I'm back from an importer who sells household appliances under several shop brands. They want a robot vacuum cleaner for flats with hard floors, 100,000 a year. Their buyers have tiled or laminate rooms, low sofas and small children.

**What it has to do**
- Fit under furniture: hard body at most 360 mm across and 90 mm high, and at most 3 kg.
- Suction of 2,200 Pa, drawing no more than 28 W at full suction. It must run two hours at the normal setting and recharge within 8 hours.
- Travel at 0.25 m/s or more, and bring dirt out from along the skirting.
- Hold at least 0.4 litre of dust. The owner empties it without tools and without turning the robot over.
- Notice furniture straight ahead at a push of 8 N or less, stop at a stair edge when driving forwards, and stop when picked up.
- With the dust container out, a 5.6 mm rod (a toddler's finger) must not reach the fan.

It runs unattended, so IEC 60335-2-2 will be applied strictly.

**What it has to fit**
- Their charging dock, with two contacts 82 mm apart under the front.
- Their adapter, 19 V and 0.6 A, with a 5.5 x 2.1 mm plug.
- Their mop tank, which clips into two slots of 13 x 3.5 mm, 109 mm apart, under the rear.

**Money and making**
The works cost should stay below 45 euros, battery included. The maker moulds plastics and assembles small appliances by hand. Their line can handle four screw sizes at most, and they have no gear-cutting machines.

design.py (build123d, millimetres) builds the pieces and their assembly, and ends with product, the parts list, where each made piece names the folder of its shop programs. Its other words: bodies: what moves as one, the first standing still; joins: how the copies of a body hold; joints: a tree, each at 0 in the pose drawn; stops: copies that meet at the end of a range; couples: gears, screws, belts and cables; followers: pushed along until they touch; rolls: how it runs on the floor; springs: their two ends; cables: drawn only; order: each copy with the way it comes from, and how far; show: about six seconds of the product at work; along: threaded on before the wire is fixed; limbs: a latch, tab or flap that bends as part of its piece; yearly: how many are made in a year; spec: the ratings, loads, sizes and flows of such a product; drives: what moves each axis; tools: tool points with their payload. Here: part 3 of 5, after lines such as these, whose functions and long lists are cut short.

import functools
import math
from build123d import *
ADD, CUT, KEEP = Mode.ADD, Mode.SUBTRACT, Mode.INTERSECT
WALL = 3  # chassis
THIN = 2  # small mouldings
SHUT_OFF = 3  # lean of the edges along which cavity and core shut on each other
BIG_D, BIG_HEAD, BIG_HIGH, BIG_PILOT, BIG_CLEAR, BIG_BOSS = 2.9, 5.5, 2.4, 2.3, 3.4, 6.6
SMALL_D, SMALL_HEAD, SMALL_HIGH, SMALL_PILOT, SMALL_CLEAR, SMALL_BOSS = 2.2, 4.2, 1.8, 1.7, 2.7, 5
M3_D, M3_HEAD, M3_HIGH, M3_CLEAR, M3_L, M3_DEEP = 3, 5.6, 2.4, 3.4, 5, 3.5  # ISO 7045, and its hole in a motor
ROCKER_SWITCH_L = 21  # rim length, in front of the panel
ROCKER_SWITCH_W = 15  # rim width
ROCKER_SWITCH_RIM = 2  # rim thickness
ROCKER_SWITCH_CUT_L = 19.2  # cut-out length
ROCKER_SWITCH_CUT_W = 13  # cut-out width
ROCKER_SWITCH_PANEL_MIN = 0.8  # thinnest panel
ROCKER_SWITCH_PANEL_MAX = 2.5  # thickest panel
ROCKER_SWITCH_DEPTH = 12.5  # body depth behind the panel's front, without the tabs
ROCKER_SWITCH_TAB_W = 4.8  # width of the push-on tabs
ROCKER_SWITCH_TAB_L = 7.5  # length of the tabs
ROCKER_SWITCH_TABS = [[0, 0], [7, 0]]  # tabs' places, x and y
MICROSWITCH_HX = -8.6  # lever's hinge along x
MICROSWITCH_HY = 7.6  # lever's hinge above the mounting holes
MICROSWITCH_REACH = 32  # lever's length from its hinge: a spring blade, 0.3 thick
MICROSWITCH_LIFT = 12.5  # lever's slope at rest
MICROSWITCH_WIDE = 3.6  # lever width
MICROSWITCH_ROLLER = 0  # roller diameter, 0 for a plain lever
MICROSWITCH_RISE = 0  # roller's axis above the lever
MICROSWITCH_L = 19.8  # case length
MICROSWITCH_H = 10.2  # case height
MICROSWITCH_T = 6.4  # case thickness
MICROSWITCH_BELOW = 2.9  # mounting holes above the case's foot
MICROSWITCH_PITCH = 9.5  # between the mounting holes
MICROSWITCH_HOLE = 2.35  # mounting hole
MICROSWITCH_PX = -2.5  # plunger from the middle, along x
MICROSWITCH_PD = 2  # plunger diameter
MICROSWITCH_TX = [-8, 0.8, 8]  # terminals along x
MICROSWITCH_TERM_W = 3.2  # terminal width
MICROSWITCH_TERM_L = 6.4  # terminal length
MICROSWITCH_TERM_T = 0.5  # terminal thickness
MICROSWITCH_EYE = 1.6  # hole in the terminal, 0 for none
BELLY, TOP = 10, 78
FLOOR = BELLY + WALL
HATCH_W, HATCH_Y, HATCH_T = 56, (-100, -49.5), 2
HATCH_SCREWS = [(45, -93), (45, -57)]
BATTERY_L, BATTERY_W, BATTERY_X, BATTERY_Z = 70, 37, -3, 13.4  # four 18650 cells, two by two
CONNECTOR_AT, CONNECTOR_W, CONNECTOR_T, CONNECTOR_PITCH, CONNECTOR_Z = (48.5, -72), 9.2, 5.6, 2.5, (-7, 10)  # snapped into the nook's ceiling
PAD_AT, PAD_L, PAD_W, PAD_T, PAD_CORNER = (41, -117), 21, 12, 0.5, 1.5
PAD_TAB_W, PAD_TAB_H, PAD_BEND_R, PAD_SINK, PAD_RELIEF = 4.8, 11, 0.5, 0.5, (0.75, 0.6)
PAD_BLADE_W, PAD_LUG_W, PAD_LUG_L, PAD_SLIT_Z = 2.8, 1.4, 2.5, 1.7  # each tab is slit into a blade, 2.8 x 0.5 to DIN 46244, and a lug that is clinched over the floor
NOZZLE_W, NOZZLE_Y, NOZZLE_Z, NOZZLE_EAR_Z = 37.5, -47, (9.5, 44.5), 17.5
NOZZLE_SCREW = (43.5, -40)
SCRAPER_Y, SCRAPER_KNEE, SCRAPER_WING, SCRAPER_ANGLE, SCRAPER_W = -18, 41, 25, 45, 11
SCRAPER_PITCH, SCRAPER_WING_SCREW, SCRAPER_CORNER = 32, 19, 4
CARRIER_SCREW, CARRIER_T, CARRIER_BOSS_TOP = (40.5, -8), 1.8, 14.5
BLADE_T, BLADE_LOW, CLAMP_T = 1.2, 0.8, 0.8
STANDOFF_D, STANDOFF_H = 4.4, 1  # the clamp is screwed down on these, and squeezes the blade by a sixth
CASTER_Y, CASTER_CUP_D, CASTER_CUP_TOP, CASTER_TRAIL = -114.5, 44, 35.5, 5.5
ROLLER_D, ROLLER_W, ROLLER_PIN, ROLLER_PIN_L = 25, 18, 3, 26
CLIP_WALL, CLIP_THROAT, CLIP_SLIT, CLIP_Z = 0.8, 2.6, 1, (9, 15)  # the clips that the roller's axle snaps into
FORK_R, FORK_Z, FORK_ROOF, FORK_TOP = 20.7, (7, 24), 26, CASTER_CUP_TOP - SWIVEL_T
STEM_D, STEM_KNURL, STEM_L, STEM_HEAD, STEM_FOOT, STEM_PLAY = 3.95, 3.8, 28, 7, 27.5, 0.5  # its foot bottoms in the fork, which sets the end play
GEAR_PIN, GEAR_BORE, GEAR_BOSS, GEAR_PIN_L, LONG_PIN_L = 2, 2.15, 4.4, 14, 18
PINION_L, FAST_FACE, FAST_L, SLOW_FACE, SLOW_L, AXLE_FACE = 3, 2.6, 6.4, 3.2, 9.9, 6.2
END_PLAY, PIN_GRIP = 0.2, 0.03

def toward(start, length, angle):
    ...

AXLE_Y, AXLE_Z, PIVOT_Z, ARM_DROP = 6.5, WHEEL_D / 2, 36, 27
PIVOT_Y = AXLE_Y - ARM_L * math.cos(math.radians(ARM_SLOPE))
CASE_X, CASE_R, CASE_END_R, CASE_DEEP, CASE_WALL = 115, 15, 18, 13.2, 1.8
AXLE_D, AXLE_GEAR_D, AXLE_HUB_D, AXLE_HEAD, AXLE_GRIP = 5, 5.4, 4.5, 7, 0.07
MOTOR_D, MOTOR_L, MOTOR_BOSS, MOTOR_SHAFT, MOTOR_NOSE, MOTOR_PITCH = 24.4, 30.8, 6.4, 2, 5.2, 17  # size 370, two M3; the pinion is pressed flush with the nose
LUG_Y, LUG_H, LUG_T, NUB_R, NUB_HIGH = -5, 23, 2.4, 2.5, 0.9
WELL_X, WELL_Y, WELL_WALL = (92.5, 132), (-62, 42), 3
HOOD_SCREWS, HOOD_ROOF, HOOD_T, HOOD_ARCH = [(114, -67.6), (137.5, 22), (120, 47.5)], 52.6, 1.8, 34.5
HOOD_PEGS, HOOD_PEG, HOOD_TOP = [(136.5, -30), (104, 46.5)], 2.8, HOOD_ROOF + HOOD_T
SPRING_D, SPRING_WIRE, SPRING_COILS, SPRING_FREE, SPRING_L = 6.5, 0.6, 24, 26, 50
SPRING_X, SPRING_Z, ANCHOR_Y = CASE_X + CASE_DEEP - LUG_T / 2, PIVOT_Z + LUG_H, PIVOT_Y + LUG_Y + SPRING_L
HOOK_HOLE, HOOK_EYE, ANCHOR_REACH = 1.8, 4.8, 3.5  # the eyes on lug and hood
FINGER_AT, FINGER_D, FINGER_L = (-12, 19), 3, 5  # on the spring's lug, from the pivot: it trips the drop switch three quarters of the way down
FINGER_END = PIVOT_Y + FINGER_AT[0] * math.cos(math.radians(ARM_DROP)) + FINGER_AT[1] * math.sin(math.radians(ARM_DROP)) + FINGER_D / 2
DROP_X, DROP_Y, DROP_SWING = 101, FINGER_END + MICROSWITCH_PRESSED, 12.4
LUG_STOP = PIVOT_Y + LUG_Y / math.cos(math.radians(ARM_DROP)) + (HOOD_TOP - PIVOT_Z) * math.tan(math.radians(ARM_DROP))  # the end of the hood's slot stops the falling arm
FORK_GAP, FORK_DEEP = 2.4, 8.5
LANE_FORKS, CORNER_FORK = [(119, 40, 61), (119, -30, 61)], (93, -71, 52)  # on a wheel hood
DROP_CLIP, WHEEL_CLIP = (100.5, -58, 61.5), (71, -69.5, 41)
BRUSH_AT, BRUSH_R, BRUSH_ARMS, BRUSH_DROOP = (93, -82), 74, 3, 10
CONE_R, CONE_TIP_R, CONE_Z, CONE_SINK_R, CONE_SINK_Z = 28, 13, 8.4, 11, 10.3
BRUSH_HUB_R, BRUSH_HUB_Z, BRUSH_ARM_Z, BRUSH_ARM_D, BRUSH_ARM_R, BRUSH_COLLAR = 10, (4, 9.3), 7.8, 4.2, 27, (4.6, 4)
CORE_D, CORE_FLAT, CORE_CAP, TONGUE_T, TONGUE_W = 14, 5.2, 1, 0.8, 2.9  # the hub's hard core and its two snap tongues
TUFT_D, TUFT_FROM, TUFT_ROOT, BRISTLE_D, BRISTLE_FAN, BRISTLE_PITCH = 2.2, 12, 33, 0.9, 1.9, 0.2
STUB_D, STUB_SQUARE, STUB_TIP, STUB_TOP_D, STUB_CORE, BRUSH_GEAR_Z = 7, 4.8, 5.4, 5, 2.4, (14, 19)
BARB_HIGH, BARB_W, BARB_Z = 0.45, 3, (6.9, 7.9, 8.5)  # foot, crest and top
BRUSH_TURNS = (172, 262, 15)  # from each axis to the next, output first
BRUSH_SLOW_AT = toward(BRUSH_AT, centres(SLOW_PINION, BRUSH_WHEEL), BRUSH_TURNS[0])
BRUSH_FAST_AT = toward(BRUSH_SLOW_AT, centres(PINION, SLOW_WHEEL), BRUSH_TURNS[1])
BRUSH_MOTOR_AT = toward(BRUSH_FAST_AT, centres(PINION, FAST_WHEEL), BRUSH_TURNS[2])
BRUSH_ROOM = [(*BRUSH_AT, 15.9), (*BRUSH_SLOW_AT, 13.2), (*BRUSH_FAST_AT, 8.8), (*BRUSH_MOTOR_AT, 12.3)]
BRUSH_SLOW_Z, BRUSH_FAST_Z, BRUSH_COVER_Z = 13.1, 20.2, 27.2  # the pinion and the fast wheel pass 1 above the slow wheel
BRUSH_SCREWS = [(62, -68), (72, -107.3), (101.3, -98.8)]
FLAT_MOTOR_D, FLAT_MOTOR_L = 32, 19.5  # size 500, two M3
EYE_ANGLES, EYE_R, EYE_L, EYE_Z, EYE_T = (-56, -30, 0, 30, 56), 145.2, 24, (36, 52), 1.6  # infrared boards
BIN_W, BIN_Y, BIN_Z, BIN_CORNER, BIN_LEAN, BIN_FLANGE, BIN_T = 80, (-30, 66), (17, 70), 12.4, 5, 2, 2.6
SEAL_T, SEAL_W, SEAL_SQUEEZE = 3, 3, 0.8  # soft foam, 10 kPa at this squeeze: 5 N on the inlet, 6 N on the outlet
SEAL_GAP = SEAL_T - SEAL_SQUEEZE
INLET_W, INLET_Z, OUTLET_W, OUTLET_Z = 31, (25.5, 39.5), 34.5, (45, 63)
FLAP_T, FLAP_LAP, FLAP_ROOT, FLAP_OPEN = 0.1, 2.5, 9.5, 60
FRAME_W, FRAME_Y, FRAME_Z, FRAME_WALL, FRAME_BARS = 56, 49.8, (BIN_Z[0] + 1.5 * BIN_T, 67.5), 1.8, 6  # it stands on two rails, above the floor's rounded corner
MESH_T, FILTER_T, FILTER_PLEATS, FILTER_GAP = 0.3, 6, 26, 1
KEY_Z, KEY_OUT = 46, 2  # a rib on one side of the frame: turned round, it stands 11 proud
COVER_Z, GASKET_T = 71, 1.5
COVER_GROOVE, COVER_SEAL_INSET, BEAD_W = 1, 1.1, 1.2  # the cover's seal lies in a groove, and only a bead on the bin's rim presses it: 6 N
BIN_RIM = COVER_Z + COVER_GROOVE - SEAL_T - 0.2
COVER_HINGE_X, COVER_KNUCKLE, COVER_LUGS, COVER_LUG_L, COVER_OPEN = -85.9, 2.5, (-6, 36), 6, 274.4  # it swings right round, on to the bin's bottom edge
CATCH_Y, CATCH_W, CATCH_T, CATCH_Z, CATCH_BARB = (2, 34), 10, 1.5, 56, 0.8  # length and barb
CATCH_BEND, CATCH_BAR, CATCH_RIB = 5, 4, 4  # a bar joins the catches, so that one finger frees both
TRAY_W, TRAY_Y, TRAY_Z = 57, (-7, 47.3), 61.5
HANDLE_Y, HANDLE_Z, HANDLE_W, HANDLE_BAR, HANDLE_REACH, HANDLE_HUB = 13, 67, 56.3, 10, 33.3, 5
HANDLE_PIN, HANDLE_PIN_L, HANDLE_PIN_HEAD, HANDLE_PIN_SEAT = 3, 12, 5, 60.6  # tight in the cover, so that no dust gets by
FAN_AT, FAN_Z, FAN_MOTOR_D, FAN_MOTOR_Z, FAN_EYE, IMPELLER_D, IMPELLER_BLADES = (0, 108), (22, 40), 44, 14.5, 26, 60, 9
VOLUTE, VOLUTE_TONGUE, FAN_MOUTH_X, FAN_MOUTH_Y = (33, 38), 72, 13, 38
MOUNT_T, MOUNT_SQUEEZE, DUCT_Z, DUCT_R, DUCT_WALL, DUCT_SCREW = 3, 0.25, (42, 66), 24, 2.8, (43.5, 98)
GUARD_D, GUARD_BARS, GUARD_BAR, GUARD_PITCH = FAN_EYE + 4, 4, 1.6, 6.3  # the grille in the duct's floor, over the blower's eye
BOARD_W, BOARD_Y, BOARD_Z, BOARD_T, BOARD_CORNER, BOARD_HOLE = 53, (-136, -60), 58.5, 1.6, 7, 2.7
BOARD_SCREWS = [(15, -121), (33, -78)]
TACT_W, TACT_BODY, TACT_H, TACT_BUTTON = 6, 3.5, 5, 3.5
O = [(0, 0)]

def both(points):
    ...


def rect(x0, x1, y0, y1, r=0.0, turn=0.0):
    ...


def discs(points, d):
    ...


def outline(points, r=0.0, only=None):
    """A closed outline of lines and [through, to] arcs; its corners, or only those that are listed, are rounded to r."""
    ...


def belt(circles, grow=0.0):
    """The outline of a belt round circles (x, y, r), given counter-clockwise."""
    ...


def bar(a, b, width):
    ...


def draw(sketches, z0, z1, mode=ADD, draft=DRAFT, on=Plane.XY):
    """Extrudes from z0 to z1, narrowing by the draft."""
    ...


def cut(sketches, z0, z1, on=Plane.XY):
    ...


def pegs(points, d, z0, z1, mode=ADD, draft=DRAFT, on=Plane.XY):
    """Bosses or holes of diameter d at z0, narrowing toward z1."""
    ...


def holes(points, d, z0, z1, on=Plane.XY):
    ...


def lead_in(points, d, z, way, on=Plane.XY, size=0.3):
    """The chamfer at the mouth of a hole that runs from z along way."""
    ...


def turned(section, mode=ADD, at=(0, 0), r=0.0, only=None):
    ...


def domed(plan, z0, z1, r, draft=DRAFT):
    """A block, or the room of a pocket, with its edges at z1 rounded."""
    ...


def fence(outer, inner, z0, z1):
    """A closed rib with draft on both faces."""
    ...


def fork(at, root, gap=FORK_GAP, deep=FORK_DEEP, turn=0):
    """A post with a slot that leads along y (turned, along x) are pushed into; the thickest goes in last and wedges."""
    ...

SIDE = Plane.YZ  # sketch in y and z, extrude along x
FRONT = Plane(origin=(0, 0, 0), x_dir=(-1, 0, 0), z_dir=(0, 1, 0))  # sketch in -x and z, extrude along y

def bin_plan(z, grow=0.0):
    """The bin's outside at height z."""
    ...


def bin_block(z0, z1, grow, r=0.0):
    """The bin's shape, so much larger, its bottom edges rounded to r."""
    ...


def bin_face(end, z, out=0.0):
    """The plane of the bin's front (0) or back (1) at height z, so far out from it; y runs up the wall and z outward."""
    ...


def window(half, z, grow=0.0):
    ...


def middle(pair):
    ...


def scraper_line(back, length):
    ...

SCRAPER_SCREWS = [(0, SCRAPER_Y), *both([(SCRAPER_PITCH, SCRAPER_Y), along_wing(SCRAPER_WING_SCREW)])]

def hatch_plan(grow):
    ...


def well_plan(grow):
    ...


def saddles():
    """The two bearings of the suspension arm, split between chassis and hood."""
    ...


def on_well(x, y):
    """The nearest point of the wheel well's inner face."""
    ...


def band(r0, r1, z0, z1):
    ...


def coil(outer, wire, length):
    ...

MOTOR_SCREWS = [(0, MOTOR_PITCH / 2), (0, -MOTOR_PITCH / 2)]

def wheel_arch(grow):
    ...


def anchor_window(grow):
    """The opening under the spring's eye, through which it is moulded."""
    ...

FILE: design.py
@functools.cache
def make_wheel_hood():
    """Closes the well, caps the arm's bearings, and carries both its stops, the drop switch, the spring's eye and the leads.."""
    top, stop, eye = HOOD_TOP, AXLE_Z + CASE_END_R + NUB_HIGH, [(SPRING_X, ANCHOR_Y + HOOK_HOLE / 2)]
    anchor = lambda y: rect(SPRING_X - SPRING_D / 2, SPRING_X + SPRING_D / 2, y, ANCHOR_Y + ANCHOR_REACH + LUG_T)
    slot = math.degrees(math.atan2(HOOD_PEGS[1][1] - HOOD_PEGS[0][1], HOOD_PEGS[1][0] - HOOD_PEGS[0][0]))
    with BuildPart() as p:
        add(domed(well_plan(WELL_WALL - 0.4), PIVOT_Z, top, 1.5 * HOOD_T))
        add(wheel_arch(HOOD_T))
        draw([bar(at, on_well(*at), BIG_BOSS + 0.4) for at in HOOD_SCREWS + HOOD_PEGS], PIVOT_Z, PIVOT_Z + WALL)
        draw(rect(CORNER_FORK[0] - 1, CORNER_FORK[0] + 1, CORNER_FORK[1], WELL_Y[0] - 1), PIVOT_Z, CORNER_FORK[2] - 1)
        add(domed(well_plan(0), PIVOT_Z, HOOD_ROOF, HOOD_T / 2), mode=CUT)
        add(wheel_arch(0), mode=CUT)
        saddles()
        draw(rect(SPRING_X - 1, SPRING_X + 1, AXLE_Y - 3.5, AXLE_Y + 3.5), HOOD_ROOF, stop)
        pegs([(DROP_X + s * MICROSWITCH_PITCH / 2, DROP_Y) for s in (1, -1)], MICROSWITCH_HOLE + 0.09, top, top + MICROSWITCH_T - 1)
        add([*[fork(at, top, deep=FORK_DEEP - 1) for at in LANE_FORKS], fork(CORNER_FORK, PIVOT_Z, turn=90), fork(DROP_CLIP, top, 1, 3.5)])
        draw(anchor(ANCHOR_Y + ANCHOR_REACH), top, SPRING_Z - LUG_T / 2, draft=0)
        draw([anchor(ANCHOR_Y), discs(eye, HOOK_EYE)], SPRING_Z - LUG_T / 2, SPRING_Z + LUG_T / 2, draft=0)
        holes(eye, HOOK_HOLE, top, TOP)
        front, inner = PIVOT_Y + FINGER_AT[0] - FINGER_D, SPRING_X - LUG_T / 2 - 0.8
        cut([rect(inner, SPRING_X + LUG_T / 2 + 0.8, front, LUG_STOP), rect(inner - FINGER_L, SPRING_X, front, FINGER_END + 1, 1), anchor_window(0)], HOOD_ROOF - HOOD_T / 2, top)
        holes(HOOD_SCREWS, BIG_CLEAR, PIVOT_Z, PIVOT_Z + WALL)
        cut([discs(HOOD_PEGS[:1], HOOD_PEG + 0.15), bar(*[toward(HOOD_PEGS[1], way * 0.4, slot) for way in (1, -1)], HOOD_PEG + 0.15)], PIVOT_Z, PIVOT_Z + WALL)
    return p.part


def make_wheel_hood_right():
    with BuildPart() as p:
        add(make_wheel_hood().mirror(Plane.YZ))
    return p.part


def make_suspension_spring():
    return coil(SPRING_D, SPRING_WIRE, SPRING_L)


# ---- Side brush

BRUSH_MOTOR_SCREWS = [toward(BRUSH_MOTOR_AT, side * MOTOR_PITCH / 2, BRUSH_TURNS[2] + 90) for side in (1, -1)]


def make_brush_cover():
    """Carries the motor and the upper ends of the gear pins, and holds the wheel motor's lead where it stops moving.."""
    top = BRUSH_COVER_Z + THIN
    with BuildPart() as p:
        draw([belt(BRUSH_ROOM, 1.5), *[bar(at, BRUSH_FAST_AT if at[1] < BRUSH_FAST_AT[1] - 10 else BRUSH_MOTOR_AT, SMALL_BOSS + 0.6) for at in BRUSH_SCREWS]], BRUSH_COVER_Z, top, draft=0)
        cut(well_plan(WELL_WALL), BRUSH_COVER_Z, top)
        add(fork(WHEEL_CLIP, top, deep=5))
        pegs([BRUSH_AT], STUB_TOP_D + 3.8, BRUSH_COVER_Z, BRUSH_GEAR_Z[1] + END_PLAY)
        pegs([BRUSH_SLOW_AT], GEAR_BOSS, BRUSH_COVER_Z, BRUSH_SLOW_Z + SLOW_L + END_PLAY)
        pegs([BRUSH_FAST_AT], GEAR_BOSS, BRUSH_COVER_Z, BRUSH_FAST_Z + FAST_L + END_PLAY)
        pegs([BRUSH_AT], STUB_TOP_D + 0.25, BRUSH_GEAR_Z[1] + END_PLAY, BRUSH_COVER_Z, CUT)
        holes([BRUSH_SLOW_AT, BRUSH_FAST_AT], GEAR_PIN + 0.06, BRUSH_GEAR_Z[1], BRUSH_COVER_Z + 1.15)
        holes([BRUSH_MOTOR_AT], MOTOR_BOSS + 0.1, BRUSH_COVER_Z, top)
        holes(BRUSH_MOTOR_SCREWS, M3_CLEAR, BRUSH_COVER_Z, top)
        holes(BRUSH_SCREWS, SMALL_CLEAR, BRUSH_COVER_Z, top)
    return p.part


def make_brush_cover_right():
    with BuildPart() as p:
        add(make_brush_cover().mirror(Plane.YZ))
    return p.part


def brush_arm(k):
    """The frame of an arm: z runs out along it, and droops to the floor."""
    return Plane(Rot(0, 0, 360 * k / BRUSH_ARMS) * Pos(0, 0, BRUSH_ARM_Z) * Rot(0, 90 + BRUSH_DROOP, 0))


def core_plan():
    with BuildSketch() as s:
        Circle(CORE_D / 2)
        Rectangle(CORE_D, 2 * CORE_FLAT, mode=KEEP)
    return s.sketch


TONGUE_X = STUB_SQUARE / 2 + BARB_HIGH + 0.1
HOOK_Z = BARB_Z[2] - 0.1


def tongue_taper():
    """The leaning flanks of the two tongues, which the blades under their hooks share."""
    low, high = BRUSH_HUB_Z
    with BuildPart() as p:
        draw([rect(s * (TONGUE_X - 1), s * CORE_D, -TONGUE_W / 2, TONGUE_W / 2) for s in (1, -1)], low, high, draft=SHUT_OFF)
    return p.part


def hook_blades():
    """The hooks are moulded through the cap."""
    with BuildPart() as p:
        add(tongue_taper())
        draw(rect(-TONGUE_X, TONGUE_X, -CORE_D, CORE_D), BRUSH_HUB_Z[0], HOOK_Z, KEEP, 0)
    return p.part


def make_brush_core():
    """Two stiff jaws take the torque from the stub's flats, and two tongues hook over its barbs. Its own flats key it in the rubber."""
    (low, high), w = BRUSH_HUB_Z, STUB_SQUARE / 2 + 0.05
    tongue = [(TONGUE_X, low), (TONGUE_X + TONGUE_T, low), (TONGUE_X + TONGUE_T, high), (TONGUE_X, high), (w, HOOK_Z + 0.2), (w, HOOK_Z), (TONGUE_X, BARB_Z[1] + 0.05)]
    with BuildPart() as p:
        draw(core_plan(), low, high)
        draw(rect(-TONGUE_X - TONGUE_T - 1.2, TONGUE_X + TONGUE_T + 1.2, -w, w), high, low + CORE_CAP, CUT)
        add(hook_blades(), mode=CUT)
        with BuildPart(mode=ADD):
            draw([outline([(s * x, z) for x, z in tongue]) for s in (1, -1)], -TONGUE_W, TONGUE_W, draft=0, on=FRONT)
            add(tongue_taper(), mode=KEEP)
    return p.part


def make_brush_hub():
    """The rubber rim and arms, moulded round the core and the tufts."""
    (low, high), (collar_d, collar_l) = BRUSH_HUB_Z, BRUSH_COLLAR
    with BuildPart() as p:
        turned([(0, low), (BRUSH_HUB_R - 1.5, low), [(BRUSH_HUB_R - 0.45, low + 0.45), (BRUSH_HUB_R, low + 1.5)], (BRUSH_HUB_R - 0.05, high), (0, high)])
        for k in range(BRUSH_ARMS):
            pegs(O, BRUSH_ARM_D, BRUSH_HUB_R - 3, BRUSH_ARM_R, draft=0.7, on=brush_arm(k))
            pegs(O, collar_d, BRUSH_ARM_R - collar_l, BRUSH_ARM_R, on=brush_arm(k))
            holes(O, TUFT_D, TUFT_FROM, BRUSH_ARM_R, brush_arm(k))
        draw(core_plan(), low, high, CUT)
    return p.part


def strand(bent):
    """A bundle of filaments from the side, x toward the floor: straight as it is made, or bent until it lies on the floor."""
    half, length, droop = BRISTLE_D / 2, BRUSH_R - TUFT_ROOT + 1, math.radians(BRUSH_DROOP)
    if not bent:
        return rect(-half, half, 0, length)
    r = (BRUSH_ARM_Z - (TUFT_ROOT - 1) * math.sin(droop) - half) / (1 - math.cos(droop))
    under, over = [[toward((-r, 0), r + way * half, a) for a in (0, BRUSH_DROOP / 2, BRUSH_DROOP)] for way in (1, -1)]
    tips = [toward(arc[2], length - r * droop, 90 + BRUSH_DROOP) for arc in (under, over)]
    return outline([under[0], under[1:], *tips, over[2], over[1::-1]])


def make_bristle_tuft(bent=True):
    with BuildPart() as p:
        draw([Pos(BRISTLE_PITCH * k, TUFT_ROOT - 1) * rect(-BRISTLE_D / 2, BRISTLE_D / 2, 0, BRUSH_R, turn=-BRISTLE_FAN * k) for k in (-2, -1, 0, 1, 2)], -10, 10, draft=0, on=SIDE)
        draw(Pos(0, TUFT_ROOT - 1) * strand(bent), -10, 10, KEEP, 0, Plane.XZ)
        pegs(O, TUFT_D, TUFT_FROM, TUFT_ROOT, draft=0)
    return p.part

def ring(outer, bore, thick):
    with BuildPart() as p:
        pegs(O, outer, 0, thick, draft=0)
        holes(O, bore, 0, thick)
    return p.part


def make_felt_washer():
    return ring(2 * BRUSH_HUB_R - 2, STUB_D - 0.4, CONE_SINK_Z - BRUSH_HUB_Z[1])


# ---- Caster, about its swivel axis

def roller_tunnel(grow):
    return rect(-ROLLER_W / 2 - 0.4 - grow, ROLLER_W / 2 + 0.4 + grow, CASTER_TRAIL - ROLLER_D / 2 - 0.8 - grow, CASTER_TRAIL + ROLLER_D / 2 + 0.8 + grow, 6 + grow)


def axle_pocket(grow):
    x, y = ROLLER_PIN_L / 2 + 0.3 + grow, ROLLER_PIN / 2 + CLIP_WALL + CLIP_SLIT + grow
    return rect(-x, x, CASTER_TRAIL - y, CASTER_TRAIL + y, 0.5 + grow)


def axle_clip():
    """A clip in y and z, open downward with a lead-in."""
    w, throat, (foot, top), z = ROLLER_PIN / 2 + CLIP_WALL, CLIP_THROAT / 2, CLIP_Z, ROLLER_D / 2
    with BuildSketch() as s:
        add(rect(-w, w, foot, top + 0.5))
        add([discs([(0, z)], ROLLER_PIN), outline([(throat, z), (-throat, z), (-throat, z - 1.3), (0.8 - w, foot), (w - 0.8, foot), (throat, z - 1.3)])], mode=CUT)
    return Pos(CASTER_TRAIL, 0) * s.sketch


def make_caster_fork():
    """The roller pulls out of its clips with its axle, to be freed of hair."""
    low, high = FORK_Z
    with BuildPart() as p:
        turned([(0, low), (12, low), [(17.6, low + 2.2), (FORK_R - 0.2, low + 7)], (FORK_R, high), (FORK_R - 1.8, high), (FORK_R - 2, low + 7.4), [(16.4, low + 3.7), (11.8, low + THIN)], (0, low + THIN)])
        with BuildPart(mode=ADD):
            add(domed(roller_tunnel(1.8), low + 1, FORK_ROOF + THIN, 1.5 * THIN))
            draw(axle_pocket(1.6), low + 1, CLIP_Z[1] + THIN)
            turned([(0, low + 1), (12, low + 1), [(17, low + 3), (FORK_R - 1, low + 7.2)], (FORK_R - 0.9, FORK_TOP), (0, FORK_TOP)], KEEP)
        fillet([e for e in p.edges(Select.NEW) if e.position_at(0.5).Y < CASTER_TRAIL - 4.5], THIN / 4)
        pegs(O, STEM_KNURL + 4.4, FORK_ROOF + 1, FORK_TOP - 0.6)
        fillet(p.edges(Select.NEW), THIN / 2)
        pegs(O, STEM_KNURL + 2.2, FORK_TOP - 0.6, FORK_TOP)  # a narrow thrust face
        add(domed(roller_tunnel(0), low - 0.1, FORK_ROOF, THIN / 2), mode=CUT)
        draw(axle_pocket(0), low - 0.1, CLIP_Z[1], CUT)
        for side in (1, -1):
            draw(axle_clip(), side * (ROLLER_W / 2 + 0.5), side * (ROLLER_PIN_L / 2 + 0.2 - CLIP_SLIT), draft=0, on=SIDE)
        holes(O, STEM_KNURL - AXLE_GRIP, STEM_FOOT, FORK_TOP)
        lead_in(O, STEM_KNURL - AXLE_GRIP, FORK_TOP, -1)
    return p.part


def make_roller_half():
    """Two are cemented together, and run loose on the axle."""
    r, w = ROLLER_D / 2, ROLLER_W / 2
    end = math.sqrt(r * r - (w - 0.6) ** 2)
    with BuildPart() as p:
        turned([(r, 0), [toward((0, 0), r, 20), (end, w - 0.6)], (3.4, w - 0.6), (3.2, w), (0, w), (0, 0), (3.1, 0), (3.3, w - 2.4), (end - 0.9, w - 2.4), [toward((0, 0), r - 1.8, 20), (r - 1.8, 0)]])
        holes(O, ROLLER_PIN + 0.2, 0, w)
        lead_in(O, ROLLER_PIN + 0.2, w, -1)
    return p.part


STEM_STEP = FORK_TOP - STEM_FOOT - STEM_L
STEM_PROFILE = [(0, -STEM_L), (STEM_KNURL / 2 - 0.3, -STEM_L), (STEM_KNURL / 2, 0.5 - STEM_L), (STEM_KNURL / 2, STEM_STEP), (STEM_D / 2, STEM_STEP + 0.3), (STEM_D / 2, 0),
                (STEM_HEAD / 2, 0), (STEM_HEAD / 2, 1.2), (STEM_HEAD / 2 - 0.4, 1.6), (0, 1.6)]


def make_caster_stem():
    """Knurled in the fork; the knurl passes through the bushes."""
    with BuildPart() as p:
        turned(STEM_PROFILE)
    return p.part


# ---- Underside: hatch, pads, nozzle, scraper

def make_battery_hatch():
    with BuildPart() as p:
        draw(hatch_plan(-0.3), BELLY + HATCH_T, BELLY, draft=0)
        holes(both(HATCH_SCREWS), SMALL_CLEAR, BELLY, BELLY + HATCH_T)
        holes(both(HATCH_SCREWS), SMALL_HEAD + 0.6, BELLY, BELLY + 0.8)
    return p.part


def make_battery_pad():
    with BuildPart() as p:
        draw(rect(-BATTERY_L / 2 + 10, BATTERY_L / 2 - 10, -12, 12, 2), 0, THIN, draft=0)
    return p.part


PAD_FOLD_Z = WALL - PAD_BEND_R
PAD_LUG_H = PAD_FOLD_Z + math.pi / 2 * (PAD_BEND_R + PAD_T / 2) + PAD_LUG_L - PAD_BEND_R  # as stamped


def make_charging_pad(clinched=True):
    """Two tabs go up through the floor. Their lugs are clinched outward over it, and the lead is pushed on to one blade. It fits either way round."""
    y, r, edge = PAD_W / 2, PAD_BEND_R, PAD_TAB_W / 2
    with BuildSketch() as fold:
        add(rect(y - PAD_T, y + 2 * PAD_LUG_L, 0, WALL + PAD_T, r + PAD_T))
        add(rect(y, y + 2 * PAD_LUG_L, 0, WALL, r), mode=CUT)
        add(rect(0, y + PAD_LUG_L, PAD_FOLD_Z, PAD_TAB_H), mode=KEEP)
    with BuildSketch() as u:
        add(rect(-y, y, 0, 2 * PAD_TAB_H, r + PAD_T))
        add(rect(PAD_T - y, y - PAD_T, PAD_T, 2 * PAD_TAB_H, r), mode=CUT)
        add(rect(-y, y, PAD_TAB_H, 2 * PAD_TAB_H), mode=CUT)
    with BuildPart() as p:
        draw(rect(-PAD_L / 2, PAD_L / 2, -y, y, PAD_CORNER), 0, PAD_T, draft=0)
        cut([rect(-PAD_TAB_W / 2 - PAD_RELIEF[0], PAD_TAB_W / 2 + PAD_RELIEF[0], s * (y - r - PAD_T - PAD_RELIEF[1]), s * y) for s in (1, -1)], 0, PAD_T)  # bend reliefs
        draw(u.sketch, -edge, edge, draft=0, on=SIDE)
        for turn in (0, 180):
            cut(rect(PAD_BLADE_W - edge, edge - PAD_LUG_W, 0, y, turn=turn), PAD_SLIT_Z, PAD_TAB_H)
            cut(rect(edge - PAD_LUG_W, edge, 0, y, turn=turn), PAD_FOLD_Z if clinched else PAD_LUG_H, PAD_TAB_H)
            if clinched:
                draw(fold.sketch, edge - PAD_LUG_W, edge, draft=0, on=Plane(Rot(0, 0, turn) * SIDE.location))
    return p.part


def nozzle_block(inset, z0):
    """The nozzle's elbow, so far inside its skin."""
    top, back = NOZZLE_Z[1] - inset, lambda z: bin_face(0, z, SEAL_GAP + inset).origin.Y
    w, lean = NOZZLE_W - inset, (top - z0) * math.tan(math.radians(1))
    with BuildPart() as p:
        loft([Pos(0, 0, z) * rect(-w + d, w - d, NOZZLE_Y + inset + d, back(z), 1.2 + 2.2 * inset) for z, d in ((z0, 0), (top, lean))], ruled=True)
        draw(outline([(NOZZLE_Y + inset - 1, z0), (NOZZLE_Y + inset - 1, 24), [(NOZZLE_Y + 4.5 + inset * 0.8, 37.5 - inset * 0.6), (NOZZLE_Y + 14, top)], (0, top), (0, z0)]), -50, 50, KEEP, 0, SIDE)
    return p.part


def nozzle_window():
    return Plane(origin=bin_face(0, middle(INLET_Z), SEAL_GAP).origin, x_dir=FRONT.x_dir, z_dir=FRONT.z_dir)


def make_nozzle():
    with BuildPart() as p:
        add(nozzle_block(0, NOZZLE_EAR_Z))
        draw(rect(-NOZZLE_W, NOZZLE_W, NOZZLE_Y, bin_face(0, NOZZLE_EAR_Z, SEAL_GAP).origin.Y, 1.2), NOZZLE_EAR_Z, NOZZLE_Z[0])
        draw([bar((s * (NOZZLE_W - 2), NOZZLE_SCREW[1]), (s * NOZZLE_SCREW[0], NOZZLE_SCREW[1]), SMALL_BOSS + 1.6) for s in (1, -1)], NOZZLE_EAR_Z, NOZZLE_EAR_Z + THIN)
        add(nozzle_block(THIN, NOZZLE_Z[0]), mode=CUT)
        cut(window(INLET_W, INLET_Z), -6, 1, nozzle_window())
        holes(both([NOZZLE_SCREW]), SMALL_CLEAR, NOZZLE_EAR_Z, NOZZLE_EAR_Z + THIN)
    return p.part


def scraper_plan(front, back, length, r):
    return outline(scraper_line(front, length) + scraper_line(back, length)[::-1], r)


def make_scraper_carrier():
    x, y = CARRIER_SCREW
    front, back = scraper_line(-7, SCRAPER_WING + 3), scraper_line(7, SCRAPER_WING + 3)
    with BuildPart() as p:
        draw(outline([*front, back[3], (x + 3, y + 4.5), (-x - 3, y + 4.5), back[0]], 2), BELLY, BELLY - CARRIER_T, draft=0)
        pegs(SCRAPER_SCREWS, SMALL_BOSS, BELLY, CARRIER_BOSS_TOP)
        pegs(SCRAPER_SCREWS, STANDOFF_D, BELLY - CARRIER_T, BELLY - CARRIER_T - STANDOFF_H, draft=0)
        pegs(SCRAPER_SCREWS, SMALL_PILOT + 0.05, BELLY - CARRIER_T - STANDOFF_H, CARRIER_BOSS_TOP - 1, CUT)
        holes(both([CARRIER_SCREW]), SMALL_CLEAR, 0, BELLY)
    return p.part


def make_scraper_blade():
    top, edge = BELLY - CARRIER_T, -SCRAPER_W / 2 - 0.2
    low = top - BLADE_T
    with BuildPart() as p:
        draw(scraper_plan(edge - BLADE_T, edge, SCRAPER_WING - 4, 0), low, BLADE_LOW, draft=1)
        draw(outline([(-38, 0), (38, 0), (50, low - 1.2), (50, low + 1), (-50, low + 1), (-50, low - 1.2)]), -60, 0, KEEP, 0, FRONT)  # the lip runs out along the wings
        draw(scraper_plan(edge - BLADE_T, SCRAPER_W / 2, SCRAPER_WING - 1, 0), top, low, draft=0)
        holes(SCRAPER_SCREWS, STANDOFF_D + 0.2, low, top)
    return p.part


def make_scraper_clamp():
    with BuildPart() as p:
        draw(scraper_plan(-SCRAPER_W / 2, SCRAPER_W / 2, SCRAPER_WING + 2, SCRAPER_CORNER), 0, CLAMP_T, draft=0)
        holes(SCRAPER_SCREWS, SMALL_CLEAR, 0, CLAMP_T)
    return p.part


# ---- Bin

def bin_window(end):
    """A plane square to the slide that forms the inlet (0) or the outlet (1)."""
    return Plane(origin=bin_face(end, middle((INLET_Z, OUTLET_Z)[end])).origin, x_dir=FRONT.x_dir, z_dir=FRONT.z_dir)


def flange_plan(inset):
    return Pos(0, 0, -BIN_Z[1]) * bin_plan(BIN_Z[1], BIN_FLANGE - inset)


def cover_pin_holes(d):
    holes([(-COVER_HINGE_X, COVER_Z)], d, BIN_Y[0], BIN_Y[1], FRONT)


def catch_rib(y):
    """It carries a barb, and widens toward the rim like the blade that moulds the barb's ramp."""
    with BuildPart() as p:
        draw(rect(BIN_W - 5, BIN_W + BIN_FLANGE + 5, y - CATCH_RIB / 2, y + CATCH_RIB / 2), BIN_RIM, CATCH_Z - 1, draft=SHUT_OFF)
    return p.part


def make_dust_bin():
    low, top = BIN_Z[0], BIN_RIM
    edge, floor, bead = BIN_W + BIN_FLANGE, low + BIN_T, COVER_SEAL_INSET + (SEAL_W - BEAD_W) / 2
    with BuildPart() as p:
        add(bin_block(low, top, 0, 1.5 * BIN_T))
        draw(flange_plan(0), top, top - THIN, draft=0)
        fillet(p.edges(Select.NEW).filter_by_position(Axis.Z, low, top - 1), THIN / 2)
        for y in COVER_LUGS:
            draw([discs([(-COVER_HINGE_X, COVER_Z)], 2 * COVER_KNUCKLE), rect(-COVER_HINGE_X - COVER_KNUCKLE, -COVER_HINGE_X, top - 1, COVER_Z)], y, y + COVER_LUG_L, draft=0, on=FRONT)
            draw(rect(COVER_SEAL_INSET - 0.1 - edge, COVER_HINGE_X, y, y + COVER_LUG_L), COVER_Z - 1, top - 1, draft=0)
        cover_pin_holes(GEAR_PIN - PIN_GRIP)
        for y in CATCH_Y:
            with BuildPart(mode=ADD):
                draw(outline([(-BIN_W + 1, top - 1), (-edge, top - 1), (-edge, CATCH_Z + 3), (-edge - 0.3 - CATCH_BARB, CATCH_Z + 0.6), (-edge - 0.3 - CATCH_BARB, CATCH_Z), (-BIN_W + 1, CATCH_Z)]), y - CATCH_RIB, y + CATCH_RIB, draft=0, on=FRONT)
                add(catch_rib(y), mode=KEEP)
        add(bin_block(floor, top + 1, -BIN_T, BIN_T / 2), mode=CUT)
        add(fence(flange_plan(bead), flange_plan(bead + BEAD_W), top, COVER_Z + COVER_GROOVE - SEAL_GAP))
        with BuildPart(mode=ADD):  # guides of the filter frame
            draw([rect(s * (FRAME_W - 3), s * (FRAME_W + 2.2), FRAME_Y - 2.1, FRAME_Y - 0.05) for s in (1, -1)], floor - 1, TRAY_Z - 4)
            for s, high in ((1, TRAY_Z - 4), (-1, KEY_Z - 0.3)):  # the right one stops under the frame's key
                draw(rect(s * (FRAME_W + 0.2), s * (FRAME_W + 2.2), FRAME_Y - 2.1, BIN_Y[1]), floor - 1, high)
            draw([rect(s * (FRAME_W - 8), s * (FRAME_W - 6), FRAME_Y - 2.1, BIN_Y[1]) for s in (1, -1)], floor - 1, FRAME_Z[0])
            add(bin_block(low + 1, top, -1, 1.5 * BIN_T - 1), mode=KEEP)
        cut(window(INLET_W, INLET_Z), -4, 5, bin_window(0))
        cut(window(OUTLET_W, OUTLET_Z), -5, 4, bin_window(1))
    return p.part


def tray_plan(grow):
    return rect(-TRAY_W - grow, TRAY_W + grow, TRAY_Y[0] - grow, TRAY_Y[1] + grow, 8 + grow)


def make_bin_cover():
    top, edge, rear = COVER_Z + BIN_T, BIN_W + BIN_FLANGE, BIN_Y[1] + BIN_FLANGE
    scoop = lambda grow: outline([(-22 - grow, rear + 1), (-14 - grow / 2, rear - 6 - grow), (14 + grow / 2, rear - 6 - grow), (22 + grow, rear + 1)])
    with BuildSketch() as bead:
        add(flange_plan(0))
        add(flange_plan(4), mode=CUT)
        add(scoop(4))
        add(scoop(0), mode=CUT)
        add(flange_plan(0), mode=KEEP)
    with BuildPart() as p:
        draw(flange_plan(0), COVER_Z, top, draft=0)
        draw(bead.sketch, top, top + 0.7, draft=0)
        add(fence(flange_plan(COVER_SEAL_INSET - 0.2), flange_plan(COVER_SEAL_INSET + SEAL_W + 0.2), COVER_Z, COVER_Z + COVER_GROOVE), mode=CUT)
        add(domed(tray_plan(THIN), COVER_Z + 1, TRAY_Z - THIN, 1.5 * THIN, 1))
        fillet(p.edges(Select.NEW), THIN / 2)
        add(domed(tray_plan(0), top, TRAY_Z, THIN / 2, 1), mode=CUT)
        draw([rect(x - 1, x + 1, TRAY_Y[0] - 1, HANDLE_Y - HANDLE_HUB) for x in (HANDLE_W - 4, 4 - HANDLE_W)], TRAY_Z, HANDLE_Z + 3)  # stop the raised handle
        draw([rect(x - 1, x + 1, TRAY_Y[1] - 9, TRAY_Y[1] + 0.5) for x in (-30, 30)], TRAY_Z, HANDLE_Z)  # and the lowered one
        for s in (1, -1):
            draw(rect(s * (TRAY_W + 1), s * (HANDLE_PIN_SEAT + 0.3), HANDLE_Y - 4, HANDLE_Y + 4), COVER_Z, HANDLE_Z - 4)
            holes([(HANDLE_Y, HANDLE_Z)], HANDLE_PIN_HEAD + 1, s * HANDLE_PIN_SEAT, s * (HANDLE_PIN_SEAT + 1), SIDE)
        holes([(HANDLE_Y, HANDLE_Z)], HANDLE_PIN - 0.04, -HANDLE_PIN_SEAT, HANDLE_PIN_SEAT, SIDE)
        for y in (COVER_LUGS[0] + COVER_LUG_L + 0.3, COVER_LUGS[1] - COVER_LUG_L - 0.3):
            draw(discs([(-COVER_HINGE_X, COVER_Z)], 2 * COVER_KNUCKLE), y, y + COVER_LUG_L, draft=0, on=FRONT)
            draw(rect(-edge + 0.8, COVER_HINGE_X, y, y + COVER_LUG_L), COVER_Z, COVER_Z + COVER_KNUCKLE, draft=0)
        cover_pin_holes(GEAR_PIN + 0.2)
        draw(rect(edge + 0.3, edge + 0.3 + CATCH_T, CATCH_Y[0] - CATCH_W / 2, CATCH_Y[1] + CATCH_W / 2), COVER_Z, CATCH_Z - 3)
        cut(rect(CATCH_Y[0] + CATCH_W / 2, CATCH_Y[1] - CATCH_W / 2, CATCH_Z - 3 + CATCH_BAR, COVER_Z), edge + 0.1, edge + 3, SIDE)
        for y in CATCH_Y:
            draw(rect(edge - 0.8, edge + 0.3 + CATCH_T, y - CATCH_W / 2, y + CATCH_W / 2), COVER_Z, top, draft=0)
            cut(rect(y - 2.2, y + 2.2, CATCH_Z - 0.05, CATCH_Z + 4), edge, edge + 3, SIDE)
    return p.part


def make_bin_handle():
    top, low, grip = HANDLE_Z + HANDLE_HUB, HANDLE_Z, HANDLE_Y + HANDLE_REACH
    outer = lambda inset: rect(inset - HANDLE_W, HANDLE_W - inset, -grip, grip - inset, 17 - inset)
    inner = lambda inset: rect(HANDLE_BAR - HANDLE_W - inset, HANDLE_W - HANDLE_BAR + inset, -grip + HANDLE_BAR, grip - HANDLE_BAR + inset, 7 + inset)
    with BuildPart() as p:
        add(fence(outer(0), inner(0), low, top))
        cut(rect(-2 * grip, 2 * grip, -2 * grip, HANDLE_Y), low, top)
        with BuildPart(mode=CUT):  # hollow underneath
            add(fence(outer(1.8), inner(1.8), low, top - THIN))
            draw(rect(-2 * grip, 2 * grip, HANDLE_Y + HANDLE_HUB + 1, 2 * grip), low, top, KEEP)
        for s in (1, -1):
            pegs([(HANDLE_Y, HANDLE_Z)], 2 * HANDLE_HUB - 0.3, s * (HANDLE_W + 0.2), s * (HANDLE_W - HANDLE_BAR - 2), draft=0, on=SIDE)
        for way in (1, -1):
            draw(rect(HANDLE_BAR + 1.8 - HANDLE_W, HANDLE_W - HANDLE_BAR - 1.8, HANDLE_Y - 6, HANDLE_Y + 6), HANDLE_Z + way * 6, HANDLE_Z, CUT, 1)
        holes([(HANDLE_Y, HANDLE_Z)], HANDLE_PIN + 0.25, -HANDLE_W - 1, HANDLE_W + 1, SIDE)
    return p.part


def filter_plan(inset):
    return rect(-FRAME_W + inset, FRAME_W - inset, FRAME_Z[0] + inset, FRAME_Z[1] - inset, max(2.5 - inset, 0.5))


def frame_rim(z):
    return bin_face(1, z, -BIN_T).origin.Y - FRAME_Y - FILTER_GAP


def make_filter_frame():
    """A wedge-shaped tray, its grid toward the dirt and its rim sealed on the bin's back wall."""
    inner, pitch = FRAME_W - 4, 2 * (FRAME_W - 4) / FRAME_BARS
    with BuildPart() as p:
        draw(filter_plan(0), 16, 0)
        draw(rect(FRAME_W - 1, FRAME_W + KEY_OUT, KEY_Z, KEY_Z + FRAME_WALL), 16, 0)
        draw(filter_plan(FRAME_WALL), 16, 1.5, CUT)
        cut([rect(-inner + k * pitch + 1, -inner + (k + 1) * pitch - 1, middle(FRAME_Z) + s, middle(FRAME_Z) + s * 20, 1) for k in range(FRAME_BARS) for s in (1, -1)], 0, 1.5)
        draw(rect(-12, 12, FRAME_Z[1] - 1, COVER_Z - 0.2, 1), 9.8, 16, draft=0)  # grip, which the cover holds down
        cut(outline([(0, frame_rim(0)), (TOP, frame_rim(TOP)), (TOP, 20), (0, 20)]), -100, 100, SIDE)
    return p.part


def flat(sketch, thick, less=None):
    with BuildPart() as p:
        draw(sketch, 0, thick, draft=0)
        if less:
            cut(less, 0, thick)
    return p.part


def make_filter_mesh():
    return flat(filter_plan(FRAME_WALL + 0.3), MESH_T)


def make_pleated_filter():
    inner, step = FRAME_W - FRAME_WALL - 1.4, (FRAME_W - FRAME_WALL - 1.4) / FILTER_PLEATS
    zigzag = [(-inner + k * step, 0.8 + (FILTER_T - 1.6) * (k % 2)) for k in range(2 * FILTER_PLEATS + 1)]
    with BuildPart() as p:
        draw(filter_plan(FRAME_WALL + 0.06), FILTER_T, 0)
        cut(filter_plan(FRAME_WALL + 1.6), 0, FILTER_T)
        draw(outline([(x, z - 0.6) for x, z in zigzag] + [(x, z + 0.6) for x, z in zigzag[::-1]]), FRAME_Z[0] + FRAME_WALL + 1, FRAME_Z[1] - FRAME_WALL - 1, draft=0, on=FRONT)
    return p.part


def make_filter_gasket():
    centred = Pos(0, -middle(FRAME_Z))
    return flat(centred * filter_plan(0.1), GASKET_T, centred * rect(3.1 - FRAME_W, FRAME_W - 3.1, FRAME_Z[0] + 3.1, FRAME_Z[1] - 3.1, 1))


def make_inlet_flap():
    half = (INLET_Z[1] - INLET_Z[0]) / 2
    return flat(rect(-INLET_W - FLAP_LAP, INLET_W + FLAP_LAP, -half - FLAP_LAP, half + FLAP_LAP + 5, 2), FLAP_T)


def make_inlet_seal():
    return flat(window(INLET_W, INLET_Z, SEAL_W + 0.2), SEAL_T, window(INLET_W, INLET_Z, 0.2))


def make_outlet_seal():
    return flat(window(OUTLET_W, OUTLET_Z, SEAL_W), SEAL_T, window(OUTLET_W, OUTLET_Z))


def make_cover_gasket():
    return flat(flange_plan(COVER_SEAL_INSET), SEAL_T, flange_plan(COVER_SEAL_INSET + SEAL_W))


# ---- Blower and duct

def duct_plan(inset):
    w = OUTLET_W + 3.2 - inset
    r = DUCT_R - inset
    return outline([(w, BIN_Y[1] - 6), (w - 0.4, BIN_Y[1] + 8), toward(FAN_AT, r, 20), [toward(FAN_AT, r, 90), toward(FAN_AT, r, 160)], (0.4 - w, BIN_Y[1] + 8), (-w, BIN_Y[1] - 6)])


def duct_edges(builder):
    """Where floor and roof meet the side walls."""
    return [e for e in builder.edges() if e.bounding_box().size.Z < DUCT_WALL and e.center().Y > BIN_Y[1]]


def duct_room():
    low, high = DUCT_Z[0] + DUCT_WALL, DUCT_Z[1] - DUCT_WALL
    with BuildPart() as p:
        draw(duct_plan(DUCT_WALL), low - 1, high + 1)
        draw(rect(-50, 50, low - 0.3, high + 0.3), BIN_Y[1] - 6, FAN_AT[1] + DUCT_R, KEEP, on=FRONT)
        fillet(duct_edges(p), DUCT_WALL / 2)
    return p.part


def guard_slots():
    """The bars between them keep fingers from the impeller while the bin is out."""
    with BuildSketch() as s:
        with Locations(FAN_AT):
            Circle(GUARD_D / 2)
            with GridLocations(GUARD_PITCH, 0, GUARD_BARS, 1):
                Rectangle(GUARD_BAR, GUARD_D, mode=CUT)
    return s.sketch


def make_fan_duct():
    with BuildPart() as p:
        draw(duct_plan(0), *DUCT_Z)
        fillet([e for e in duct_edges(p) if e.center().Z > middle(DUCT_Z)], 1.5 * DUCT_WALL)
        draw(bar((-DUCT_SCREW[0], DUCT_SCREW[1]), DUCT_SCREW, BIG_BOSS + 4), DUCT_Z[0], DUCT_Z[0] + WALL)
        add(duct_room(), mode=CUT)
        cut(rect(-50, 50, -30, 30), -15, 0, bin_face(1, middle(OUTLET_Z), SEAL_GAP))
        draw(guard_slots(), DUCT_Z[0], DUCT_Z[0] + 5, CUT)
        holes(both([DUCT_SCREW]), BIG_CLEAR, DUCT_Z[0], DUCT_Z[0] + WALL)
    return p.part


def make_fan_seal():
    return ring(GUARD_D + 2 * SEAL_W, GUARD_D, SEAL_T)


def make_blower_mount():
    r = FAN_MOTOR_D / 2
    with BuildPart() as p:
        outer, inner = r + MOUNT_T + MOUNT_SQUEEZE, r - MOUNT_SQUEEZE
        turned([(r - 8, FLOOR), (outer, FLOOR), (outer + 0.1, FAN_Z[0]), (inner, FAN_Z[0]), (inner, FAN_MOTOR_Z), (r - 8, FAN_MOTOR_Z)])
    return p.part


def volute(inset):
    """A spiral that opens from the tongue to the mouth."""
    at = lambda k: toward(O[0], VOLUTE[0] + (VOLUTE[1] - VOLUTE[0]) * k / 6 - inset, VOLUTE_TONGUE + (360 - VOLUTE_TONGUE) * k / 6)
    x = FAN_MOUTH_X + inset
    return outline([(x, FAN_MOUTH_Y), (x, at(0)[1] - 0.6 * inset), at(0), [at(1), at(2)], [at(3), at(4)], [at(5), at(6)], (VOLUTE[1] - inset, FAN_MOUTH_Y)])


def make_blower_housing():
    low, high = FAN_Z
    with BuildPart() as p:
        draw(volute(0), low, high, draft=0)
        pegs(O, FAN_MOTOR_D, FAN_MOTOR_Z, low, draft=0)
        cut(volute(1.6), low + 1.6, high - 1.6)
        holes(O, FAN_EYE, low + 2, high)
        holes(O, 28, FAN_MOTOR_Z + 2, low + 2)
        pegs(O, 8, FAN_MOTOR_Z + 2, low + 5, draft=0)  # bearing tube and stator
        draw([rect(3, 10.5, -1.6, 1.6, turn=40 * k) for k in range(9)], FAN_MOTOR_Z + 3.5, low + 3, draft=0)
        holes(O, 3.04, FAN_MOTOR_Z + 1, low + 5)
    return p.part


def make_blower_impeller():
    low, high, r = FAN_Z[0] + 5.5, FAN_Z[1] - 2.6, IMPELLER_D / 2
    blade = lambda a: outline([toward(O[0], 13, a), [toward(O[0], 21, a - 25), toward(O[0], r - 0.3, a - 42)], toward(O[0], r - 0.3, a - 39), [toward(O[0], 21, a - 21), toward(O[0], 13, a + 5)]])
    with BuildPart() as p:
        turned([(0, FAN_MOTOR_Z + 1.5), (1.5, FAN_MOTOR_Z + 1.5), (1.5, low - 0.3), (11, low - 0.3), (11, FAN_MOTOR_Z + 3), (13, FAN_MOTOR_Z + 3), (13, low), (r, low), (r, low + 1.2), (6, low + 1.2), (0, low + 5)])
        draw([blade(360 * k / IMPELLER_BLADES) for k in range(IMPELLER_BLADES)], low + 1.2, high - 1.2, draft=0)
        turned(band(FAN_EYE / 2, r, high - 1.2, high))
    return p.part


# ---- Boards

def board_plan():
    (y0, y1), w, c = BOARD_Y, BOARD_W, BOARD_CORNER
    return [(-w + c, y0), (w - c, y0), (w, y0 + c), (w, y1), (-w, y1), (-w, y0 + c)]


def make_main_board():
    return flat(outline(board_plan()), BOARD_T, discs(both(BOARD_SCREWS), BOARD_HOLE))


def make_infrared_board():
    return flat(rect(-EYE_L / 2, EYE_L / 2, 0, EYE_Z[1] - EYE_Z[0]), EYE_T)


# ---- Bought parts

def can_motor(can, length):
    """A can with its face on z = 0, a bearing boss and two tapped holes."""
    with BuildPart() as p:
        pegs(O, can, 0, -length, draft=0)
        fillet(p.faces().sort_by(Axis.Z)[-1].edges(), 0.8)
        pegs(O, MOTOR_BOSS, -length - 1.2, 1.7, draft=0)
        draw([rect(s * can * 0.36 - 0.2, s * can * 0.36 + 0.2, -1.2, 1.2) for s in (1, -1)], -length, -length - 3, draft=0)
        holes(MOTOR_SCREWS, M3_D, 0, -M3_DEEP)
        holes(O, MOTOR_SHAFT + 0.04, -length - 1.2, 2)
        holes(O, can - 9, -4, 4 - length)
    return p.part


def armature(can, length, tail, nose):
    with BuildPart() as p:
        pegs(O, MOTOR_SHAFT, -length - tail, nose, draft=0)
        chamfer(p.faces().sort_by(Axis.Z)[-1].edges(), 0.2)
        pegs(O, can - 10, -4.2, 4.2 - length, draft=0)
    return p.part


def make_wheel_motor():
    with BuildPart() as p:
        add(can_motor(MOTOR_D, MOTOR_L))
        pegs(O, MOTOR_D - 1, -MOTOR_L - 1.6, -MOTOR_L - 2.8, draft=0)  # the encoder's board and Hall sensor
        draw(rect(-2, 2, 8, 9.6), -MOTOR_L - 2.8, -MOTOR_L - 6.4, draft=0)
        holes(O, 4, -MOTOR_L - 1.5, -MOTOR_L - 3)
    return p.part


def make_wheel_motor_rotor():
    with BuildPart() as p:
        add(armature(MOTOR_D, MOTOR_L, 6.4, MOTOR_NOSE))
        pegs(O, 14, -MOTOR_L - 3.8, -MOTOR_L - 6.4, draft=0)  # the encoder's magnet
    return p.part


def make_brush_motor():
    return can_motor(FLAT_MOTOR_D, FLAT_MOTOR_L)


def make_brush_motor_rotor():
    return armature(FLAT_MOTOR_D, FLAT_MOTOR_L, 1, MOTOR_NOSE)


def make_battery():
    with BuildPart() as p:
        draw(rect(-BATTERY_W / 2, BATTERY_W / 2, 0, BATTERY_W, BATTERY_W / 4), -BATTERY_L / 2, BATTERY_L / 2, draft=0, on=SIDE)
    return p.part


def make_battery_connector():
    """Socket and plug, mated. The flange, under z = 0, takes the plug's push, and two wedges over the wall its pull."""
    (low, high), t, w = CONNECTOR_Z, CONNECTOR_T / 2, CONNECTOR_W / 2
    with BuildPart() as p:
        draw(rect(-t, t, -w, w, 0.4), 0, high, draft=0)
        draw(rect(-t - 1, t + 1, -w - 2, w + 2, 0.4), 0, -1.2, draft=0)
        draw([outline([(s * w, THIN + 0.05), (s * (w + 0.7), THIN + 0.05), (s * w, high - 2)]) for s in (1, -1)], -t / 2, t / 2, draft=0, on=SIDE)
        draw(rect(0.6 - t, t - 0.6, 0.4 - w, w - 0.4), -1.2, low, draft=0)
    return p.part


def make_microswitch_case():
    top = MICROSWITCH_H - MICROSWITCH_BELOW
    with BuildPart() as case:
        with Locations((0, top - MICROSWITCH_H / 2, MICROSWITCH_T / 2)):
            Box(MICROSWITCH_L, MICROSWITCH_H, MICROSWITCH_T)
        chamfer(case.edges().filter_by(Axis.Z), 0.4)
        with Locations((-MICROSWITCH_PITCH / 2, 0, MICROSWITCH_T / 2), (MICROSWITCH_PITCH / 2, 0, MICROSWITCH_T / 2)):
            Cylinder(MICROSWITCH_HOLE / 2, MICROSWITCH_T, mode=Mode.SUBTRACT)
        with Locations((MICROSWITCH_PX, top - 1.4, MICROSWITCH_T / 2)):
            Box(MICROSWITCH_PD + 0.9, 2.8, MICROSWITCH_PD + 0.1, mode=Mode.SUBTRACT)  # the plunger's guide
        with Locations((MICROSWITCH_HX, MICROSWITCH_HY, MICROSWITCH_T / 2)):
            Cylinder(0.65, MICROSWITCH_WIDE + 0.2, mode=Mode.SUBTRACT)  # groove for the lever's hinge
        with BuildSketch(Plane.XY.offset(MICROSWITCH_T - 1.2)):
            with Locations((0, top - MICROSWITCH_H / 2)):
                Rectangle(MICROSWITCH_L, MICROSWITCH_H)
                Rectangle(MICROSWITCH_L - 0.4, MICROSWITCH_H - 0.4, mode=Mode.SUBTRACT)
        extrude(amount=0.15, mode=Mode.SUBTRACT)  # joint of case and cover
    return case.part


def make_microswitch_lever():
    under = (MICROSWITCH_PX - MICROSWITCH_HX) * math.tan(math.radians(MICROSWITCH_LIFT)) + MICROSWITCH_HY  # the lever's height over the plunger
    foot = MICROSWITCH_H - MICROSWITCH_BELOW - 1
    with BuildPart() as lever:
        with Locations(Location((MICROSWITCH_HX, MICROSWITCH_HY, MICROSWITCH_T / 2), (0, 0, MICROSWITCH_LIFT))):
            Cylinder(0.6, MICROSWITCH_WIDE)  # rolled end, the hinge
            with Locations((MICROSWITCH_REACH / 2, 0, 0)):
                Box(MICROSWITCH_REACH, 0.3, MICROSWITCH_WIDE)
            if MICROSWITCH_ROLLER:
                with Locations((MICROSWITCH_REACH, MICROSWITCH_RISE / 2 + 0.3, MICROSWITCH_WIDE / 2 - 0.15), (MICROSWITCH_REACH, MICROSWITCH_RISE / 2 + 0.3, 0.15 - MICROSWITCH_WIDE / 2)):
                    Box(2, MICROSWITCH_RISE + 0.9, 0.3)  # ears
                with Locations((MICROSWITCH_REACH, MICROSWITCH_RISE, 0)):
                    Cylinder(MICROSWITCH_ROLLER / 2, MICROSWITCH_WIDE - 0.6)
                    Cylinder(0.6, MICROSWITCH_WIDE + 0.4)
        with Locations(Location((MICROSWITCH_PX, (under - 0.1 + foot) / 2, MICROSWITCH_T / 2), (90, 0, 0))):
            Cylinder(MICROSWITCH_PD / 2, under - 0.1 - foot)  # the plunger, which follows the lever
    return lever.part

def make_microswitch_terminals():
    with BuildPart() as tabs:
        with Locations(*[(x, -MICROSWITCH_BELOW - MICROSWITCH_TERM_L / 2, MICROSWITCH_T / 2) for x in MICROSWITCH_TX]):
            Box(MICROSWITCH_TERM_T, MICROSWITCH_TERM_L, MICROSWITCH_TERM_W)
        if MICROSWITCH_EYE:
            with Locations(*[Location((x, -MICROSWITCH_BELOW - MICROSWITCH_TERM_L + 2.2, MICROSWITCH_T / 2), (0, 90, 0)) for x in MICROSWITCH_TX]):
                Cylinder(MICROSWITCH_EYE / 2, 2, mode=Mode.SUBTRACT)
    return tabs.part


def make_handle_pin():
    r = HANDLE_PIN / 2
    with BuildPart() as p:
        turned([(0, -HANDLE_PIN_L), (r - 0.3, -HANDLE_PIN_L), (r, 0.5 - HANDLE_PIN_L), (r, 0), (HANDLE_PIN_HEAD / 2, 0), (HANDLE_PIN_HEAD / 2, 1), (0, 1)])
    return p.part


def make_tact_switch():
    with BuildPart() as p:
        draw(rect(-TACT_W / 2, TACT_W / 2, -TACT_W / 2, TACT_W / 2), 0, TACT_BODY, draft=0)
        draw([rect(-4.5, 4.5, y - 0.35, y + 0.35) for y in (-2.25, 2.25)], 0, 0.3, draft=0)
        holes(O, TACT_BUTTON + 0.2, TACT_BODY - 1.3, TACT_BODY)
    return p.part


def make_tact_plunger():
    with BuildPart() as p:
        pegs(O, TACT_BUTTON, TACT_BODY - 0.8, TACT_H, draft=0)
    return p.part


def make_rocker_switch_housing():
    with BuildPart() as housing:
        with Locations((0, 0, ROCKER_SWITCH_RIM / 2)):
            Box(ROCKER_SWITCH_L, ROCKER_SWITCH_W, ROCKER_SWITCH_RIM)
        fillet(housing.edges().filter_by(Axis.Z), 1)
        chamfer(housing.faces().sort_by(Axis.Z)[-1].edges(), 0.5)
        with Locations((0, 0, -ROCKER_SWITCH_DEPTH / 2)):
            Box(ROCKER_SWITCH_CUT_L - 0.3, ROCKER_SWITCH_CUT_W - 0.3, ROCKER_SWITCH_DEPTH)
        with BuildSketch(Plane.XZ):  # snap wedges at both ends; their slopes take every panel thickness
            end = ROCKER_SWITCH_CUT_L / 2 - 0.2
            Polygon((end, -ROCKER_SWITCH_PANEL_MIN), (end + 0.75, -ROCKER_SWITCH_PANEL_MAX - 0.4), (end, -ROCKER_SWITCH_DEPTH * 0.65), align=None)
            mirror(about=Plane.YZ)
        extrude(amount=ROCKER_SWITCH_CUT_W * 0.22, both=True)
        with Locations((0, 0, -2.5 - ROCKER_SWITCH_L / 10)):  # well for the rocker
            Box(ROCKER_SWITCH_CUT_L - 2.3, ROCKER_SWITCH_CUT_W - 1.7, ROCKER_SWITCH_L, align=(Align.CENTER, Align.CENTER, Align.MIN), mode=Mode.SUBTRACT)
        with Locations(Location((0, 0, ROCKER_SWITCH_RIM / 2), (90, 0, 0))):
            Cylinder(0.65, ROCKER_SWITCH_CUT_W - 0.8, mode=Mode.SUBTRACT)  # the rocker's pivots snap in here
        with Locations(*[(x, y, -ROCKER_SWITCH_DEPTH - ROCKER_SWITCH_TAB_L / 2) for x, y in ROCKER_SWITCH_TABS]):
            Box(0.8, ROCKER_SWITCH_TAB_W, ROCKER_SWITCH_TAB_L)
        with Locations(*[Location((x, y, -ROCKER_SWITCH_DEPTH - ROCKER_SWITCH_TAB_L * 0.6), (0, 90, 0)) for x, y in ROCKER_SWITCH_TABS]):
            Cylinder(ROCKER_SWITCH_TAB_W / 7, 2, mode=Mode.SUBTRACT)
    return housing.part
